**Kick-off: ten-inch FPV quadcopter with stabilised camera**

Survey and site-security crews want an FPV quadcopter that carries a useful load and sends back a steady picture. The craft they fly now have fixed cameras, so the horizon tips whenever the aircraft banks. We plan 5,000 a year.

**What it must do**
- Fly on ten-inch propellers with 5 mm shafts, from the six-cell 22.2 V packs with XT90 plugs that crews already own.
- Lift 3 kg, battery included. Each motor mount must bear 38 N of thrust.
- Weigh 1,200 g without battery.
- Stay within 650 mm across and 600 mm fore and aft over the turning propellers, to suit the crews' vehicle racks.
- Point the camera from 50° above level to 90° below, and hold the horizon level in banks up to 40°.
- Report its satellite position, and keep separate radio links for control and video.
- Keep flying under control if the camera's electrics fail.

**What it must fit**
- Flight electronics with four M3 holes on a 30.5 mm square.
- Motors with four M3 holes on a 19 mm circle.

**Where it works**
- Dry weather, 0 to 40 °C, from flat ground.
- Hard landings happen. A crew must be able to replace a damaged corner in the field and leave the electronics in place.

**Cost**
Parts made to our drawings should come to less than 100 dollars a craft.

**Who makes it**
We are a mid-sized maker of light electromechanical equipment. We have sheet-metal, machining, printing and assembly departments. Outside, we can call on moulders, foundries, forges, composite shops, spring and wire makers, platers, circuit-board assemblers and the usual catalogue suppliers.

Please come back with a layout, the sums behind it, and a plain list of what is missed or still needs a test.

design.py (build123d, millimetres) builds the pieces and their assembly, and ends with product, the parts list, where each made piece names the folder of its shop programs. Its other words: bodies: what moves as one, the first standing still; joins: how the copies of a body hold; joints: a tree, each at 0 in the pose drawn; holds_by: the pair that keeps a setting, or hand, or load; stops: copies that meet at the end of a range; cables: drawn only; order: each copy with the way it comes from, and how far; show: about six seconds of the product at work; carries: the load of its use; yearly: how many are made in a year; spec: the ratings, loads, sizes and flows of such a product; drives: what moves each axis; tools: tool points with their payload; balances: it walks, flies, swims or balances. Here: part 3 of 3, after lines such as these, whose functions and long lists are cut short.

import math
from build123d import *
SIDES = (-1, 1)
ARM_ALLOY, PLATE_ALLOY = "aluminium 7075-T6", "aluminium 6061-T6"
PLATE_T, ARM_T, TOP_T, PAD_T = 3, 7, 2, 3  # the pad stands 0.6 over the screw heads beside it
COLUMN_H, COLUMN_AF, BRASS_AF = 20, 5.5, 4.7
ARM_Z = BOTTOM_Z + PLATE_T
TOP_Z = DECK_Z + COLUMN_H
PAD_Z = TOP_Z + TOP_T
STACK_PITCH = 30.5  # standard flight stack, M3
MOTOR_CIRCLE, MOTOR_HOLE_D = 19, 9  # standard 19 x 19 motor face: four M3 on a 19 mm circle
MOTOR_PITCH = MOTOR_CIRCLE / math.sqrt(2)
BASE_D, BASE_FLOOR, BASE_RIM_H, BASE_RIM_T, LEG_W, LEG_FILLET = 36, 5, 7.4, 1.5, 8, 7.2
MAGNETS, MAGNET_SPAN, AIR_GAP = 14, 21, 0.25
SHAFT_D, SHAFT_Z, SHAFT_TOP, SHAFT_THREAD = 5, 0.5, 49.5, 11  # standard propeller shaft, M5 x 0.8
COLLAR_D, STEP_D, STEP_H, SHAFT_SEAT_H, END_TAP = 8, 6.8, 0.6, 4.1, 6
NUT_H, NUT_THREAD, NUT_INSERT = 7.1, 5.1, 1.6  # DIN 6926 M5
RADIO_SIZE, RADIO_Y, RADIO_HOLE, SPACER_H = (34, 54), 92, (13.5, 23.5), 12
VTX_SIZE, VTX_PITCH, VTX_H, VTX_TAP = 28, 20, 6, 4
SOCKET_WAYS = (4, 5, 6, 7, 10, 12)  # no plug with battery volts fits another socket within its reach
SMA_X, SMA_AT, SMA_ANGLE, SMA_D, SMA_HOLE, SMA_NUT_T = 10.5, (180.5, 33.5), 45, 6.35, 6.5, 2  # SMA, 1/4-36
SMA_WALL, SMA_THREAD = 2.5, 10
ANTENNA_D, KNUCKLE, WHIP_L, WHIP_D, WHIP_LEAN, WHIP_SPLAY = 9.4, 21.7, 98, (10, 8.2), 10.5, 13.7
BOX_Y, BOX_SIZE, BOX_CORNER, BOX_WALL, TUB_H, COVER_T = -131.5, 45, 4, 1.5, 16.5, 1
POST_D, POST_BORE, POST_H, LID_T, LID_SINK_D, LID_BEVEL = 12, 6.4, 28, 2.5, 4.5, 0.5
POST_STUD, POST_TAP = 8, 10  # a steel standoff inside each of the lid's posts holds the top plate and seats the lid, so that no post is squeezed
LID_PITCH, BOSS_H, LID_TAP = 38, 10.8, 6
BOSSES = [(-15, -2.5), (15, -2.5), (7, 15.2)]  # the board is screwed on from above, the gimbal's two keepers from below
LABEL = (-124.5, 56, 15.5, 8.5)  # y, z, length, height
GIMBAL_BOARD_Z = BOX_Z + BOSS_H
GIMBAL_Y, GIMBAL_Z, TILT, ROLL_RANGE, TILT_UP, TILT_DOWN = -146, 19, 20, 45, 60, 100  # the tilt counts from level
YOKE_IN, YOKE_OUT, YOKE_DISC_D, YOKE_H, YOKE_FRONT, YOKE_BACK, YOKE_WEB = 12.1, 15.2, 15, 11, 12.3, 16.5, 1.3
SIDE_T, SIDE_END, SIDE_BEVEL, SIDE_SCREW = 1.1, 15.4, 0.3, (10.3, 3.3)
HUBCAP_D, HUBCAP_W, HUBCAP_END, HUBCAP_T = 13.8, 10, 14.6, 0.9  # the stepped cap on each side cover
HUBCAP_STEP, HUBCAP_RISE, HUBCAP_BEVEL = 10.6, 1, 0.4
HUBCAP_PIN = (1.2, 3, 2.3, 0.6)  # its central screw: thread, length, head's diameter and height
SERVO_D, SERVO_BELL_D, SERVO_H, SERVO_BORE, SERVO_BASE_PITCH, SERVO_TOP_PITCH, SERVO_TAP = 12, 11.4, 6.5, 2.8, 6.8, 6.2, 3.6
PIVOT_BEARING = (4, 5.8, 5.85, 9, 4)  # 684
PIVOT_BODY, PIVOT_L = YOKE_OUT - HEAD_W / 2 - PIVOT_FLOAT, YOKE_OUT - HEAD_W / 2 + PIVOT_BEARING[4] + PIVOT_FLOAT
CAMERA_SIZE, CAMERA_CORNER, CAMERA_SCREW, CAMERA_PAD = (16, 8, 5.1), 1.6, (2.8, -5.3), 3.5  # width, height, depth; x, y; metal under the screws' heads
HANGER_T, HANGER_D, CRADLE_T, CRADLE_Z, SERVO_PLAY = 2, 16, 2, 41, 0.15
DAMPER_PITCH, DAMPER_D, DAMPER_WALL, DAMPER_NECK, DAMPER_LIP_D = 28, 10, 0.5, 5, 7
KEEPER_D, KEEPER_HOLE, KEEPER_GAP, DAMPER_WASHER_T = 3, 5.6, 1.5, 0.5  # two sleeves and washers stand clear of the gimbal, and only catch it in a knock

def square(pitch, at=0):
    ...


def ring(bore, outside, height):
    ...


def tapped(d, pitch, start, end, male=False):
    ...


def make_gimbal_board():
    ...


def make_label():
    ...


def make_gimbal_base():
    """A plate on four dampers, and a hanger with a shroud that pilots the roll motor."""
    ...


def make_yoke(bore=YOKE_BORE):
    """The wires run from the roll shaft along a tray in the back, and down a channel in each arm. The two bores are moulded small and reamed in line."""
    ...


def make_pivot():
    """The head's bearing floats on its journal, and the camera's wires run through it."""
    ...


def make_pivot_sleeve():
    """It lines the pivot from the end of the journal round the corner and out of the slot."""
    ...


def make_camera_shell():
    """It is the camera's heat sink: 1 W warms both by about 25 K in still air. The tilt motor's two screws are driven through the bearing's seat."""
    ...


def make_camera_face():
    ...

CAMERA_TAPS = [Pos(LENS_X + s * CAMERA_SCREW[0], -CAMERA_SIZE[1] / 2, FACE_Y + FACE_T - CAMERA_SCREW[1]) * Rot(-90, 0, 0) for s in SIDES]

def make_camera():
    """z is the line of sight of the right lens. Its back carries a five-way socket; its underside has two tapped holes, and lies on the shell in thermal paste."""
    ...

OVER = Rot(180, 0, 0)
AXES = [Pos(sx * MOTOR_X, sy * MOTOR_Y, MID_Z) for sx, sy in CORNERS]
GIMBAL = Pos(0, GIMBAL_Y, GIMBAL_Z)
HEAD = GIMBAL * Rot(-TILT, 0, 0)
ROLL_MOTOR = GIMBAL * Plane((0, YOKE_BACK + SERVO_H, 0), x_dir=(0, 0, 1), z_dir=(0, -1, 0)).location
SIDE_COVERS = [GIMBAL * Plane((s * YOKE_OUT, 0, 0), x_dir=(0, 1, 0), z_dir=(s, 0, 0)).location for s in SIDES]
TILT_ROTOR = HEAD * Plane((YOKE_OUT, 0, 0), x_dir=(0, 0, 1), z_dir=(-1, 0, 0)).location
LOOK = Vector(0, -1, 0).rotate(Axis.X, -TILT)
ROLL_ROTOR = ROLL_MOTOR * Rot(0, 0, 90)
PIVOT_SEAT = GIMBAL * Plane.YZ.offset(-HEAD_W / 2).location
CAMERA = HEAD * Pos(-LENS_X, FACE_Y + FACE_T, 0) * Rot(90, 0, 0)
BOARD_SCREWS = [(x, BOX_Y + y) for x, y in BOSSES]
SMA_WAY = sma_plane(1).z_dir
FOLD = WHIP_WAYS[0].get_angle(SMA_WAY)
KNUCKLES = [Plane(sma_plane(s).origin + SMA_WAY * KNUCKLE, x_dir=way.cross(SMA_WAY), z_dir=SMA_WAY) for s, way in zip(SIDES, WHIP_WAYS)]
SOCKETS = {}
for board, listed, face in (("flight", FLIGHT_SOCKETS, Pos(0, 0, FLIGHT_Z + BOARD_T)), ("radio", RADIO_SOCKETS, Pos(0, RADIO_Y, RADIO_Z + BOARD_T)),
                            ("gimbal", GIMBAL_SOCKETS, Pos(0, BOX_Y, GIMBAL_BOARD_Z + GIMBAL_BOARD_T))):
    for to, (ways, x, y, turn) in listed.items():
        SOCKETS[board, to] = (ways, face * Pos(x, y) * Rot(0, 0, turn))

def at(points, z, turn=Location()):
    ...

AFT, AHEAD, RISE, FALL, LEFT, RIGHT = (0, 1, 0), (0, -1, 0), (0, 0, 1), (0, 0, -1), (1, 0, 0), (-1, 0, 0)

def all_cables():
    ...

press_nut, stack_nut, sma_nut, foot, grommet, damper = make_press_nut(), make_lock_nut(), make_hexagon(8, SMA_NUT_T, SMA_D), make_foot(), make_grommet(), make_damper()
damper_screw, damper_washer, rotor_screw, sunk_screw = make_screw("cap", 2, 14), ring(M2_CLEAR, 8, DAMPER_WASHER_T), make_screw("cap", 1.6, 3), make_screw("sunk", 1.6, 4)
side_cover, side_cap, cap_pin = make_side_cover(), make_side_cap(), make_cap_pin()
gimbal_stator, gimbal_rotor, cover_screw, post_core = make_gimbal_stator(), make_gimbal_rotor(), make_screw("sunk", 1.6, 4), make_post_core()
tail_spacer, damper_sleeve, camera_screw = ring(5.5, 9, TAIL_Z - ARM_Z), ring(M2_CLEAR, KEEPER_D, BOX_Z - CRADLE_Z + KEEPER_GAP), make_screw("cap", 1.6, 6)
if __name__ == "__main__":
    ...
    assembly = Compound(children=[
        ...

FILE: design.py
        Pos(-BOX_SIZE / 2, *LABEL[:2]) * make_label(),  # Label-1
        Pos(0, BOX_Y, GIMBAL_BOARD_Z) * make_gimbal_board(),  # Gimbal board-1
        *[place * damper for place in at(square(DAMPER_PITCH, BOX_Y), CRADLE_Z)],  # Damper
        *[place * damper_sleeve for place in at(BOARD_SCREWS[:2], CRADLE_Z - KEEPER_GAP)],  # Damper sleeve
        *[place * damper_washer for place in at(BOARD_SCREWS[:2], CRADLE_Z - KEEPER_GAP, OVER)],  # Damper washer
        *[place * damper_screw for place in at(BOARD_SCREWS[:2], CRADLE_Z - KEEPER_GAP - DAMPER_WASHER_T, OVER)],  # Damper screw
        GIMBAL * make_gimbal_base(),  # Gimbal base-1
        *[place * gimbal_stator for place in (ROLL_MOTOR, SIDE_COVERS[1] * OVER)],  # Gimbal stator
        *[place * gimbal_rotor for place in (ROLL_ROTOR, TILT_ROTOR)],  # Gimbal rotor
        GIMBAL * make_yoke(),  # Yoke-1
        *[place * side_cover for place in SIDE_COVERS],  # Side cover
        *[place * Pos(0, 0, SIDE_T) * side_cap for place in SIDE_COVERS],  # Side cap
        *[place * Pos(0, 0, SIDE_T + HUBCAP_RISE + HUBCAP_T) * cap_pin for place in SIDE_COVERS],  # Cap pin
        SIDE_COVERS[0] * OVER * make_pivot(),  # Pivot-1
        SIDE_COVERS[0] * OVER * make_pivot_sleeve(),  # Pivot sleeve-1
        *[place * Pos(0, s * SERVO_BASE_PITCH / 2, z) * sunk_screw for place, z in ((ROLL_MOTOR * OVER, HANGER_T), (SIDE_COVERS[0], SIDE_T), (SIDE_COVERS[1], SIDE_T)) for s in SIDES],  # Stator screw
        *[place * Pos(SIDE_SCREW[0], s * SIDE_SCREW[1], SIDE_T) * cover_screw for place in SIDE_COVERS for s in SIDES],  # Cover screw
        *[place * Pos(0, s * SERVO_TOP_PITCH / 2, SERVO_H + YOKE_WEB) * rotor_screw for place in (ROLL_ROTOR, TILT_ROTOR) for s in SIDES],  # Rotor screw
        PIVOT_SEAT * ring(*PIVOT_BEARING[:2], PIVOT_BEARING[4]),  # Pivot inner ring-1
        PIVOT_SEAT * ring(*PIVOT_BEARING[2:]),  # Pivot outer ring-1
        HEAD * make_camera_shell(),  # Camera shell-1
        HEAD * make_camera_face(),  # Camera face-1
        CAMERA * make_camera(),  # Camera-1
        *[CAMERA * place * Pos(0, 0, -CAMERA_PAD) * OVER * camera_screw for place in CAMERA_TAPS],  # Camera screw
    ])


# ---- The product
def copies(name, *numbers):
    return [f"{name}-{n}" for n in numbers]


def run(name, count, k=0):
    """The k-th set of count copies."""
    return copies(name, *range(k * count + 1, (k + 1) * count + 1))


def put(names, way=RISE, travel=30):
    return {"put": names, "from": list(way), "travel": travel}


def made(folder, material, finish, **more):
    return {"folder": folder, "material": material, "finish": finish, **more}


def bought(name, finish, material=None, grams=None, **more):
    return {"bought": name, "finish": finish, **({"material": material, "grams": grams} if material else {}), **more}


def both_ends(d, pitch, height, depth):
    return [tapped(d, pitch, (0, 0, 0), (0, 0, depth)), tapped(d, pitch, (0, 0, height), (0, 0, height - depth))]


def socket_name(key):
    ways = SOCKETS[key][0]
    return f"Socket {ways}-{[k for k in SOCKETS if SOCKETS[k][0] == ways].index(key) + 1}"


def board_sockets(board):
    return [socket_name(key) for key in SOCKETS if key[0] == board]


FRAME, ANODISED, DARK, BLACKENED, BRIGHT = "#38383a anodised", "#202023 anodised", "#262628 plastic", "blackened steel", "zinc steel"
ALU, NYLON = "aluminium 6061-T6", "PA6-GF30"
STATOR = "wound stator 3115, 12 slots, 900 rpm/V, 25 V 60 A, with three leads"
PLUG = "MR60 three-pole plug pair, 30 A, 60 A peak"
ESC = "4-in-1 speed controller, 6S 25 V, 4 x 60 A, with current sensor"
ANTENNA = "rod antenna with SMA plug and friction torque hinge"  # one for 868 MHz and one for 5.8 GHz, alike outside
SERVO = "hollow-shaft brushless gimbal motor 12 x 6.5, 5 V 0.4 A, with bearings, Hall angle sensor and six 32 AWG leads from a notch in its foot that is open to back and rim"
NUT = "flanged lock nut DIN 6926 M5 with nylon insert"
PROP_NAMES = ["Propeller CW-1", "Propeller CCW-1", "Propeller CCW-2", "Propeller CW-2"]
ARM_NAMES = ["Arm-1", "Mirrored arm-1", "Mirrored arm-2", "Arm-2"]
SPIN = [-1, 1, 1, -1]

pieces = {
    "Bottom plate": made("bottom_plate", PLATE_ALLOY, FRAME),
    "Arm": made("arm", ARM_ALLOY, FRAME),
    "Mirrored arm": made("mirrored_arm", ARM_ALLOY, FRAME),
    "Middle plate": made("middle_plate", PLATE_ALLOY, FRAME),
    "Top plate": made("top_plate", PLATE_ALLOY, FRAME),
    "Battery pad": made("battery_pad", "rubber EPDM", "#3c3b3a rubber"),
    "Motor base": made("motor_base", ALU, ANODISED, threads=[tapped(3, 0.5, (x, y, 0), (x, y, BASE_FLOOR)) for x, y in square(MOTOR_PITCH)]),
    "Bell": made("bell", ALU, ANODISED),
    "Flux ring": made("flux_ring", "structural steel S355", "#202023 paint"),
    "Shaft": made("shaft", "stainless steel 420", "stainless steel", threads=[tapped(SHAFT_D, 0.8, (0, 0, SHAFT_TOP), (0, 0, SHAFT_TOP - SHAFT_THREAD), True),
                                                                               tapped(3, 0.5, (0, 0, SHAFT_Z), (0, 0, SHAFT_Z + END_TAP))]),
    "Propeller CW": made("propeller_cw", NYLON, "#505357 plastic"),
    "Propeller CCW": made("propeller_ccw", NYLON, "#505357 plastic"),
    "Flight board": made("flight_board", "FR4", "black plastic"),
    "Radio board": made("radio_board", "FR4", "#1d5c3a plastic"),
    "Gimbal board": made("gimbal_board", "FR4", "#1d5c3a plastic"),
    "Tail housing": made("tail_housing", "TPU", "#f7e24a plastic"),  # 95 Shore A
    "Box lid": made("box_lid", NYLON, DARK),
    "Box cover": made("box_cover", "aluminium 5052-H32", ANODISED),
    "Box tub": made("box_tub", ALU, ANODISED, threads=[tapped(2, 0.4, (x, y, 0), (x, y, BOSS_H)) for x, y in BOSSES]
                    + [tapped(2, 0.4, (x, y, TUB_H), (x, y, TUB_H - LID_TAP)) for x, y in square(LID_PITCH)]),
    "Gap pad": made("gap_pad", "silicone", "#f59ab4 rubber"),
    "Gimbal base": made("gimbal_base", NYLON, DARK),
    "Yoke": made("yoke", NYLON, DARK),
    "Side cover": made("side_cover", NYLON, DARK),
    "Side cap": made("side_cap", NYLON, DARK),
    "Pivot": made("pivot", "brass C360", "brass", threads=[tapped(1.6, 0.35, (0, s * SERVO_BASE_PITCH / 2, 0), (0, s * SERVO_BASE_PITCH / 2, PIVOT_BODY)) for s in SIDES]),
    "Camera shell": made("camera_shell", ALU, ANODISED),
    "Camera face": made("camera_face", NYLON, DARK),
    "Press nut": bought("CLINCH M3", BRIGHT),
    "Arm bolt": bought("ISO4762 M3x16", BRIGHT),
    "Stack bolt": bought("ISO4762 M3x30", BLACKENED),
    "Column bolt": bought("ISO4762 M3x20", BLACKENED),
    "End bolt": bought("ISO4762 M3x8", BLACKENED),
    "Motor screw": bought("ISO4762 M3x12", BLACKENED),
    "Top screw": bought("ISO7045 M3x8", BRIGHT),
    "Tail screw": bought("ISO7380 M3x10", BLACKENED),
    "Post screw": bought("ISO7380 M3x12", BLACKENED),
    "Lid screw": bought("ISO10642 M2x8", BLACKENED),
    "Belly screw": bought("ISO7045 M2x6", BLACKENED),
    "Board screw": bought("ISO7045 M2x6", BLACKENED),
    "Damper screw": bought("ISO4762 M2x14", BLACKENED),
    "Rotor screw": bought("ISO4762 M1.6x3", BLACKENED),
    "Camera screw": bought("ISO4762 M1.6x6", BLACKENED),
    "Stack nut": bought("ISO10511 M3", BLACKENED),
    "Foot": bought("FOOT 10x6", "black rubber"),
    "Bearing outer ring": bought("BEARING 685", "steel"),
    "Bearing inner ring": bought("BEARING 685", "steel"),
    "Pivot outer ring": bought("BEARING 684", "steel"),
    "Pivot inner ring": bought("BEARING 684", "steel"),
    "Stator screw": bought("countersunk screw ISO 7046 M1.6 x 4", BLACKENED, "steel", 0.07, threads=[tapped(1.6, 0.35, (0, 0, -0.7), (0, 0, -4), True)]),
    "Cover screw": bought("countersunk thread-forming screw 1.6 x 4 for plastics", BLACKENED, "steel", 0.07, threads=[tapped(1.6, -0.67, (0, 0, -0.7), (0, 0, -4), True)]),
    "Cap pin": bought("round-head thread-forming screw 1.2 x 3 for plastics", "nickel", "steel", 0.04, threads=[tapped(HUBCAP_PIN[0], -0.45, (0, 0, 0), (0, 0, -HUBCAP_PIN[1]), True)]),
    "End screw": bought("wafer head screw M3 x 4 with thread-locking patch", BLACKENED, "steel", 0.7, threads=[tapped(3, 0.5, (0, 0, 0), (0, 0, -4), True)]),
    "Post washer": bought("large washer ISO 7093 M3", "#e6e8ea paint", "steel", 0.35),
    "Damper washer": bought("large washer 2.2 x 8 x 0.5", BLACKENED, "steel", 0.18),
    "Damper sleeve": bought("spacer sleeve 2.2 x 3 x 9", "brass", "brass", 0.25),
    "Pivot sleeve": bought("silicone sleeve 1.7 x 2.1 x 11", "black rubber", "silicone", 0.01),
    "Bearing spacer": bought("bearing spacer 5.1 x 7 x 12", "aluminium", "aluminium", 0.6),
    "Shim": bought("shim washer 5 x 6.8 x 0.2", "brass", "brass", 0.03),
    "Rubber washer": bought("rubber washer 5 x 7 x 1, squeezed to 0.8", "black rubber", "rubber NBR", 0.02),
    "Propeller washer": bought("propeller washer 5 x 17 x 1", "#3c3e42 paint", "aluminium", 0.6),
    "Propeller nut": bought(NUT, BRIGHT, "steel", 2.4, threads=[tapped(SHAFT_D, 0.8, (0, 0, 0), (0, 0, NUT_THREAD))]),
    "Nut insert": bought(NUT, "#5a55b8 plastic", "PA6", 0.02),
    "Column": bought("hexagon standoff M3 x 20, tapped at both ends", "#4a4c4c paint", "aluminium", 1.1, threads=both_ends(3, 0.5, COLUMN_H, 9)),
    "Tail column": bought("hexagon standoff M3 x 30, tapped at both ends", "brass", "brass", 3.8, threads=both_ends(3, 0.5, TOP_Z - ARM_Z, 9)),
    "Tail spacer": bought("rubber spacer 5.5 x 9 x 11, squeezed to 10", "black rubber", "rubber EPDM", 0.5),
    "Nose column": bought("hexagon standoff M3 x 30, tapped at both ends", "brass", "brass", 3.8, threads=both_ends(3, 0.5, TOP_Z - ARM_Z, 9)),
    "Post core": bought("hexagon standoff M3 x 28, 5.5 across flats, with an 8 mm stud", BRIGHT, "steel", 5.6,
                        threads=[tapped(3, 0.5, (0, 0, 0), (0, 0, -POST_STUD), True), tapped(3, 0.5, (0, 0, POST_H), (0, 0, POST_H - POST_TAP))]),
    "Spacer": bought("hexagon standoff M2 x 12, tapped through", "brass", "brass", 0.8, threads=[tapped(2, 0.4, (0, 0, 0), (0, 0, SPACER_H))]),
    "Stator core": bought(STATOR, "#55584f paint", "electrical steel", 36),
    "Winding": bought(STATOR, "copper", "copper", 21),
    "Magnet": bought("arc magnet N52SH 15 x 6 x 1.7, north inside", "nickel", "neodymium", 1.2),
    "South magnet": bought("arc magnet N52SH 15 x 6 x 1.7, south inside", "nickel", "neodymium", 1.2),
    "Balancing putty": bought("epoxy resin for balancing", "#3f6fb5 plastic", "epoxy resin", 0.01),
    "Motor plug": bought(PLUG, "#f4d012 plastic", "PA6", 6),
    "Plug cap": bought(PLUG, "#85898c plastic", "PA6", 0.6),
    "Cable tie": bought("cable tie 2.5 x 150", DARK, "PA6", 0.25, flexible=True),
    "Capacitor tie": bought("cable tie 2.5 x 100", DARK, "PA6", 0.2, flexible=True),
    "Loom tie": bought("cable tie 2.5 x 100", DARK, "PA6", 0.1, flexible=True),
    "Post tie": bought("cable tie 2.5 x 100", DARK, "PA6", 0.2, flexible=True),
    "Tape": bought("cloth harness tape, 22 wide", "#3a3a3c fabric", "fabric", 0.5, flexible=True),
    "Lead sleeve": bought("heat-shrink sleeve 9.5 x 26", "#303032 rubber", "rubber", 0.3, flexible=True),
    "Speed controller": bought(ESC, "#18181a plastic", "FR4", 22),
    "Terminal": bought(ESC, "tin", "copper", 0.2),
    "Controller socket": bought(ESC, "white plastic", "PA6", 0.2),
    "Grommet": bought("silicone stack grommet M3 x 6, squeezed to 5.4", "#2a2c30 rubber", "silicone", 0.13),
    "Cable grommet": bought("rubber cable grommet 6 x 8 x 1.5", "black rubber", "rubber EPDM", 0.2),
    "Damper": bought("hollow ball damper 10 x 5.5 for 5 mm holes, silicone 40 Shore A", "black rubber", "silicone", 0.27),
    "Capacitor": bought("electrolytic capacitor 1000 uF 50 V, low ESR", "#1c1c22 plastic", "aluminium", 5),
    "Video transmitter": bought("video transmitter 5.8 GHz 2.5 W, 7 to 36 V, in a finned case, with overheat cut-back", ANODISED, "aluminium", 13,
                                threads=[tapped(2, 0.4, (x, y, 0), (x, y, VTX_TAP)) for x, y in square(VTX_PITCH)]),
    "Satellite receiver": bought("satellite receiver with patch antenna, 5 V 0.05 A", "#c9b592 plastic", "ceramic", 9),
    **{f"Socket {ways}": bought(f"JST SH socket with plug, {ways} ways, 1 A", "#efe9d8 plastic", "PA6", 0.03 * ways) for ways in SOCKET_WAYS},
    "Coax socket": bought("U.FL socket with plug", "gold", "brass", 0.05),
    "Battery plug": bought("XT90 battery plug, 25 V, 90 A, 180 A peak", "#e0a816 plastic", "PA6", 7),
    "Antenna socket": bought("SMA bulkhead socket, 10 mm thread", "gold", "brass", 3, threads=[tapped(SMA_D, 0.706, (0, 0, 0), (0, 0, SMA_THREAD), True)]),
    "Antenna nut": bought("SMA nut 1/4-36", "gold", "brass", 0.4, threads=[tapped(SMA_D, 0.706, (0, 0, 0), (0, 0, SMA_NUT_T))]),
    "Antenna base": bought(ANTENNA, DARK, "PC-ABS", 3.5, threads=[tapped(SMA_D, 0.706, (0, 0, SMA_NUT_T - KNUCKLE), (0, 0, SMA_NUT_T - KNUCKLE + 6.5))]),
    "Antenna whip": bought(ANTENNA, DARK, "PC-ABS", 5),
    "Label": bought("self-adhesive polyester label, blank", "white plastic", "PET", 0.03),
    "Top label": bought("self-adhesive polyester label, blank, pink", "#f59ab4 plastic", "PET", 0.07),
    "Gimbal stator": bought(SERVO, ANODISED, "aluminium", 1.6, threads=[tapped(1.6, 0.35, (0, s * SERVO_BASE_PITCH / 2, 0), (0, s * SERVO_BASE_PITCH / 2, SERVO_TAP)) for s in SIDES]),
    "Gimbal rotor": bought(SERVO, "#5a5d62 paint", "aluminium", 1.4,
                           threads=[tapped(1.6, 0.35, (0, s * SERVO_TOP_PITCH / 2, SERVO_H), (0, s * SERVO_TOP_PITCH / 2, SERVO_H - 2.3)) for s in SIDES]),
    "Camera": bought("two-lens camera module in an aluminium case, with gyro and JST SH socket, 5 V 0.2 A", "#6e7274 paint", "aluminium", 2.5,
                     threads=[tapped(1.6, 0.35, place.position, (place * Pos(0, 0, 3.2)).position) for place in CAMERA_TAPS]),
}

joins = [[nut, "Middle plate-1", "press"] for nut in run("Press nut", 8)] + [["Foot-1", ARM_NAMES[1], "glue"], ["Foot-2", ARM_NAMES[3], "glue"]]
joins += [[socket_name(key), f"{key[0].capitalize()} board-1", "solder"] for key in SOCKETS]
joins += [["Battery pad-1", "Top plate-1", "glue"], ["Coax socket-1", "Radio board-1", "solder"], ["Satellite receiver-1", "Tail housing-1", "snap"],
          ["Label-1", "Box tub-1", "glue"], ["Capacitor tie-1", "Capacitor-1", "tie"], ["Capacitor tie-1", "Bottom plate-1", "tie"], ["Tape-1", ARM_NAMES[2], "glue"],
          ["Gap pad-1", "Box cover-1", "glue"], ["Top label-1", "Box cover-1", "glue"], ["Pivot sleeve-1", "Pivot-1", "glue"], ["Camera-1", "Camera face-1", "glue"],
          ["Loom tie-1", "Top plate-1", "tie"], ["Post tie-1", "Box lid-1", "tie"]]
# The bearings' outer rings are light presses. The rotors' inner rings are sliding fits, held with their spacer between the shaft's collar and its end screw.
joins += [["Pivot outer ring-1", "Camera shell-1", "press"]]
bodies, motors = {"frame": ["Bottom plate-1"]}, []
for k, n in enumerate((1, 2, 3, 4)):
    outer_rings, inner_rings, magnets = run("Bearing outer ring", 2, k), run("Bearing inner ring", 2, k), run("Magnet", MAGNETS // 2, k) + run("South magnet", MAGNETS // 2, k)
    bodies[f"rotor {n}"] = [PROP_NAMES[k], *inner_rings, *magnets] + [f"{name}-{n}" for name in ("Shaft", "Bell", "Flux ring", "Bearing spacer", "Shim", "Rubber washer", "End screw",
                                                                                                 "Propeller washer", "Propeller nut", "Nut insert", "Balancing putty")]
    joins += [[f"Stator core-{n}", f"Motor base-{n}", "glue"], [f"Shaft-{n}", f"Bell-{n}", "press"], [f"Flux ring-{n}", f"Bell-{n}", "press"],
              [f"Balancing putty-{n}", f"Bell-{n}", "glue"], [f"Cable tie-{n}", ARM_NAMES[k], "tie"], [f"Cable tie-{n}", f"Motor plug-{n}", "tie"]]
    joins += [[c, f"Motor base-{n}", "press"] for c in outer_rings] + [[c, f"Flux ring-{n}", "glue"] for c in magnets]
    # North magnets go between every second pair of fingers, then the south ones. The finished bell is spun on a balancer and trimmed with putty to G6.3, 0.2 g mm.
    motors += [{"group": f"bell {n}", "steps": [{"put": [f"Bell-{n}"]}, put([f"Shaft-{n}"], FALL), put([f"Flux ring-{n}"], FALL), put(magnets[:MAGNETS // 2], FALL),
                                                put(magnets[MAGNETS // 2:], FALL), {"put": [f"Balancing putty-{n}"], "in_place": "poured"}]},
               {"group": f"motor {n}", "steps": [{"put": [f"Motor base-{n}"]}, put([outer_rings[0], inner_rings[0]], FALL), put([f"Bearing spacer-{n}"]),
                                                 put([outer_rings[1], inner_rings[1]]), put([f"Stator core-{n}", f"Winding-{n}"]), put([f"@bell {n}"]), put([f"Shim-{n}"], FALL),
                                                 put([f"Rubber washer-{n}"], FALL), put([f"End screw-{n}"], FALL)]},
               put([f"@motor {n}"]), put(run("Motor screw", 4, k), FALL), put([f"Motor plug-{n}", *run("Plug cap", 2, k)])]
bodies["yoke"] = ["Gimbal rotor-1", "Gimbal stator-2", "Yoke-1", "Pivot-1", "Pivot sleeve-1", "Pivot inner ring-1", *run("Side cover", 2), *copies("Stator screw", 3, 4, 5, 6),
                  *run("Cover screw", 4), *run("Side cap", 2), *run("Cap pin", 2), *run("Rotor screw", 2)]
bodies["head"] = ["Gimbal rotor-2", "Pivot outer ring-1", "Camera shell-1", "Camera face-1", "Camera-1", *run("Camera screw", 2), *run("Rotor screw", 2, 1)]
bodies.update({f"antenna {n}": [f"Antenna whip-{n}"] for n in (1, 2)})

# Screws in metal get thread locker, which the joins leave out
order = [
    {"put": ["Bottom plate-1"]}, *[put([name]) for name in ARM_NAMES], put(run("Foot", 2), FALL),
    {"group": "middle", "steps": [{"put": ["Middle plate-1"]}, put(run("Press nut", 8))]}, put(["@middle"]),
    put(run("Arm bolt", 4), FALL), put(run("Stack bolt", 4), FALL, 40), put(run("Column", 4)), put(run("Column bolt", 4), FALL),
    put(run("Nose column", 2) + run("Tail column", 2)), put(run("End bolt", 4), FALL),
    *motors,
    {"put": run("Lead sleeve", 4), "in_place": "threaded"}, {"put": run("Cable tie", 4), "in_place": "tied"}, {"put": ["Tape-1"], "in_place": "wound"},
    {"group": "speed controller", "steps": [{"put": ["Speed controller-1", "Controller socket-1", *run("Terminal", 14)]}, put(run("Grommet", 4))]}, put(["@speed controller"]),
    {"group": "flight board", "steps": [{"put": ["Flight board-1"]}, put(board_sockets("flight")), put(run("Grommet", 4, 1))]}, put(["@flight board"]),
    put(run("Stack nut", 4)), put(["Capacitor-1"]), {"put": ["Capacitor tie-1"], "in_place": "tied"},
    put(["Video transmitter-1"]), put(run("Spacer", 4)), put(run("Belly screw", 8), FALL),
    {"group": "radio board", "steps": [{"put": ["Radio board-1"]}, put(board_sockets("radio") + ["Coax socket-1"])]}, put(["@radio board"]), put(run("Board screw", 4)),
    put(["Battery plug-1"]),
    {"group": "tail", "steps": [{"put": ["Tail housing-1"]}, put(["Satellite receiver-1"], FALL, 45), put(run("Antenna socket", 2), -SMA_WAY, 45), put(run("Antenna nut", 2), SMA_WAY)]},
    put(run("Tail spacer", 2)), put(["@tail"]), put(["Top plate-1"]), put(run("Top screw", 4) + run("Tail screw", 2) + run("Post core", 2)), put(["Battery pad-1"]),
    {"put": ["Loom tie-1"], "in_place": "tied"},
    {"group": "gimbal board", "steps": [{"put": ["Gimbal board-1"]}, put(board_sockets("gimbal"))]},
    {"group": "lenses", "steps": [{"put": ["Camera face-1"]}, put(["Camera-1"], -LOOK)]},
    {"group": "cover", "steps": [{"put": ["Box cover-1"]}, put(["Gap pad-1"], FALL), put(["Top label-1"])]},
    {"group": "box", "steps": [
        {"put": ["Box tub-1"]}, put(["Label-1"], RIGHT), put(["Cable grommet-1"]), put(run("Damper", 4), FALL), put(["Gimbal base-1"], FALL),
        put(run("Damper sleeve", 2), FALL), put(run("Damper washer", 2), FALL), put(run("Damper screw", 2), FALL),
        put(["Gimbal stator-1", "Gimbal rotor-1"], AHEAD), put(run("Stator screw", 2), AFT), put(["Yoke-1"], AHEAD), put(run("Rotor screw", 2), AHEAD),
        # With the yoke still empty, the wires go through grommet, roll shaft and channels, one crimped contact (0.8 x 1.4) at a time, without their housings.
        put(["Camera shell-1"], AHEAD), put(["Gimbal stator-2", "Gimbal rotor-2"], LEFT),
        {"put": run("Rotor screw", 2, 1), "path": [[-3.5, 0, 0], list(30 * LOOK)]},  # in through the open front
        put(["Side cover-2"], LEFT), put(run("Stator screw", 2, 2) + run("Cover screw", 2, 1), LEFT), put(["Side cap-2"], LEFT), put(["Cap pin-2"], LEFT),
        put(["Pivot outer ring-1", "Pivot inner ring-1"], RIGHT), put(["Pivot-1"], RIGHT), put(["Pivot sleeve-1"], RIGHT),
        # The camera's wires go straight through sleeve and open pivot and out of the head's front, click into their housing, and plug into the camera.
        put(["Side cover-1"], RIGHT), put(run("Stator screw", 2, 1) + run("Cover screw", 2), RIGHT), put(["Side cap-1"], RIGHT), put(["Cap pin-1"], RIGHT),
        put(["@lenses"], LOOK), put(run("Camera screw", 2), Vector(FALL).rotate(Axis.X, -TILT)),
        # The three leads, 50 mm long from the grommet, hang over the front rim while the board goes in, and are plugged in on top of it.
        put(["@gimbal board"]), put(copies("Board screw", 5, 6, 7)), put(["@cover"]), put(["Box lid-1"]), put(run("Lid screw", 4))]},
    # The loom is plugged into the box while it has its whole slack, and tied to the post once the box is bolted down.
    put(["@box"], RISE, 60), put(run("Post washer", 2)), put(run("Post screw", 2)), {"put": ["Post tie-1"], "in_place": "tied"},
    *[put([f"Antenna base-{n}", f"Antenna whip-{n}"], SMA_WAY) for n in (1, 2)],
    # Each propeller is first trimmed on a balancer, to 0.5 g mm.
    put(PROP_NAMES), put(run("Propeller washer", 4)), *[put([f"Propeller nut-{n}", f"Nut insert-{n}"]) for n in (1, 2, 3, 4)],
]


def flying(turns, **gimbal):
    return {**{f"rotor {k + 1}": SPIN[k] * 360 * turns for k in range(4)}, **gimbal}


product = {
    "name": "Ten-inch FPV quadcopter with gimbal camera",
    "yearly": 5000,
    "pieces": pieces,
    "bodies": bodies,
    "joins": joins,
    "joints": [{"name": f"rotor {k + 1}", "type": "hinge", "on": "frame", "moves": f"rotor {k + 1}", "at": list(AXES[k].position), "axis": list(RISE)} for k in range(4)]
    + [{"name": "roll", "type": "hinge", "on": "frame", "moves": "yoke", "at": list(GIMBAL.position), "axis": list(AFT), "range": [-ROLL_RANGE, ROLL_RANGE]},
       {"name": "tilt", "type": "hinge", "on": "yoke", "moves": "head", "at": list(GIMBAL.position), "axis": list(LEFT), "range": [TILT - TILT_UP, TILT + TILT_DOWN]}]
    + [{"name": f"antenna {n}", "type": "hinge", "on": "frame", "moves": f"antenna {n}", "at": list(knuckle.origin), "axis": list(-knuckle.x_dir), "range": [-FOLD, 90 - FOLD],
        "holds_by": [f"Antenna base-{n}", f"Antenna whip-{n}"]} for n, knuckle in zip((1, 2), KNUCKLES)],
    "stops": [{"joint": f"antenna {n}", "at": end, "between": [f"Antenna whip-{n}", f"Antenna base-{n}"]} for n in (1, 2) for end in (-FOLD, 90 - FOLD)],
    # 900 rpm/V is 10.6 mN m an ampere. Hovering with 3 kg: 10.6 N a rotor at 7,000 rpm and 0.18 N m. At 60 A: 0.64 N m, 13,300 rpm and 38 N; up to 15,000 rpm in fast flight.
    "drives": [{"joint": f"rotor {n}", "by": [f"Stator core-{n}", f"Flux ring-{n}"], "rated": 0.4, "peak": 0.64, "speed": 90000} for n in (1, 2, 3, 4)]
    # A gimbal motor gives 5 mN m an ampere: 1 mN m at a steady 0.2 A, 2 at its 0.4 A. The balanced head and yoke ask for about 0.1.
    + [{"joint": joint, "by": [f"Gimbal stator-{n}", f"Gimbal rotor-{n}"], "rated": 0.001, "peak": 0.002, "speed": 300} for n, joint in ((1, "roll"), (2, "tilt"))],
    "tools": [{"on": "Top plate-1", "at": [0, 0, PAD_Z + PAD_T], "payload_kg": 3}],  # the battery and what is carried with it
    "carries": [{"on": ["Battery pad-1"], "newtons": 30}],
    "balances": True,
    # Battery rail, 22.2 V (25.2 V full), 30 A in a loaded hover: six-cell pack (strapped on for flight) > XT90, which is the isolator > 10 AWG pair > speed controller
    #   and its capacitor. As on all such craft there is no main fuse: the flight processor reads the current sensor and holds the sum of the four motors to 90 A,
    #   and to the pack's 120 A for 10 s, at which the rotors lift 108 N in all.
    #   Each rotor motor: one 60 A channel > three 16 AWG leads > MR60 pair > winding. A pole conducts two thirds of the time: 31 A rms at rated torque, 49 A at peak.
    #   No brakes or encoders; a radio switch disarms the motors.
    # Battery rail, 0.9 A: speed controller > 10-way loom (supply on two pairs, four throttles, current, telemetry) > suppressor and three fuses on the flight board:
    #   Flight, 0.5 A fuse > 65 V converter > diode, beside one from USB > 5 V, 0.45 A > processor, gyro, barometer, on-screen display; 12-way loom > radio board,
    #     beeper > 4-way loom > satellite receiver.
    #   Video, 1 A fuse > 12-way loom > radio board > 5-way loom > transmitter, 0.5 A; the processor keeps it at 25 mW until the motors are armed.
    #   Gimbal, 0.75 A fuse > 6-way loom, 0.3 A > 60 V converter on the gimbal board > 5 V, 1.1 A.
    # 3.3 V, 0.6 A: a regulator on each board, for its controller, the gyro, barometer, display, radio module and Hall sensors.
    # Roll and tilt motor: a three-phase driver each on the gimbal board > six wires (phases, Hall sensor). Camera and its gyro: five wires, plugged at both ends.
    # Video: camera > gimbal board > on-screen display on the flight board > radio board > transmitter > coaxial lead > right antenna.
    # Control: left antenna > coaxial lead > radio board.
    "cables": all_cables(),
    "order": order,
    "show": [{"move": flying(1), "seconds": 1}, {"move": flying(4, tilt=TILT + TILT_DOWN), "seconds": 1.2, "steady": True},
             {"move": flying(7, tilt=TILT, roll=-ROLL_RANGE), "seconds": 1.2, "steady": True},
             {"move": flying(11, tilt=TILT - TILT_UP, roll=ROLL_RANGE), "seconds": 1.6, "steady": True}, {"move": flying(13, tilt=0, roll=0), "seconds": 1}],
    "spec": {"grams": 1200, "volts": 22.2, "loads": [{"on": f"Motor base-{n}", "newtons": 38, "way": list(RISE)} for n in (1, 2, 3, 4)],
             "mates": [["Middle plate-1", f"holes {STACK_PITCH}"], ["Arm-1", f"PCD {MOTOR_CIRCLE}"]]},
}
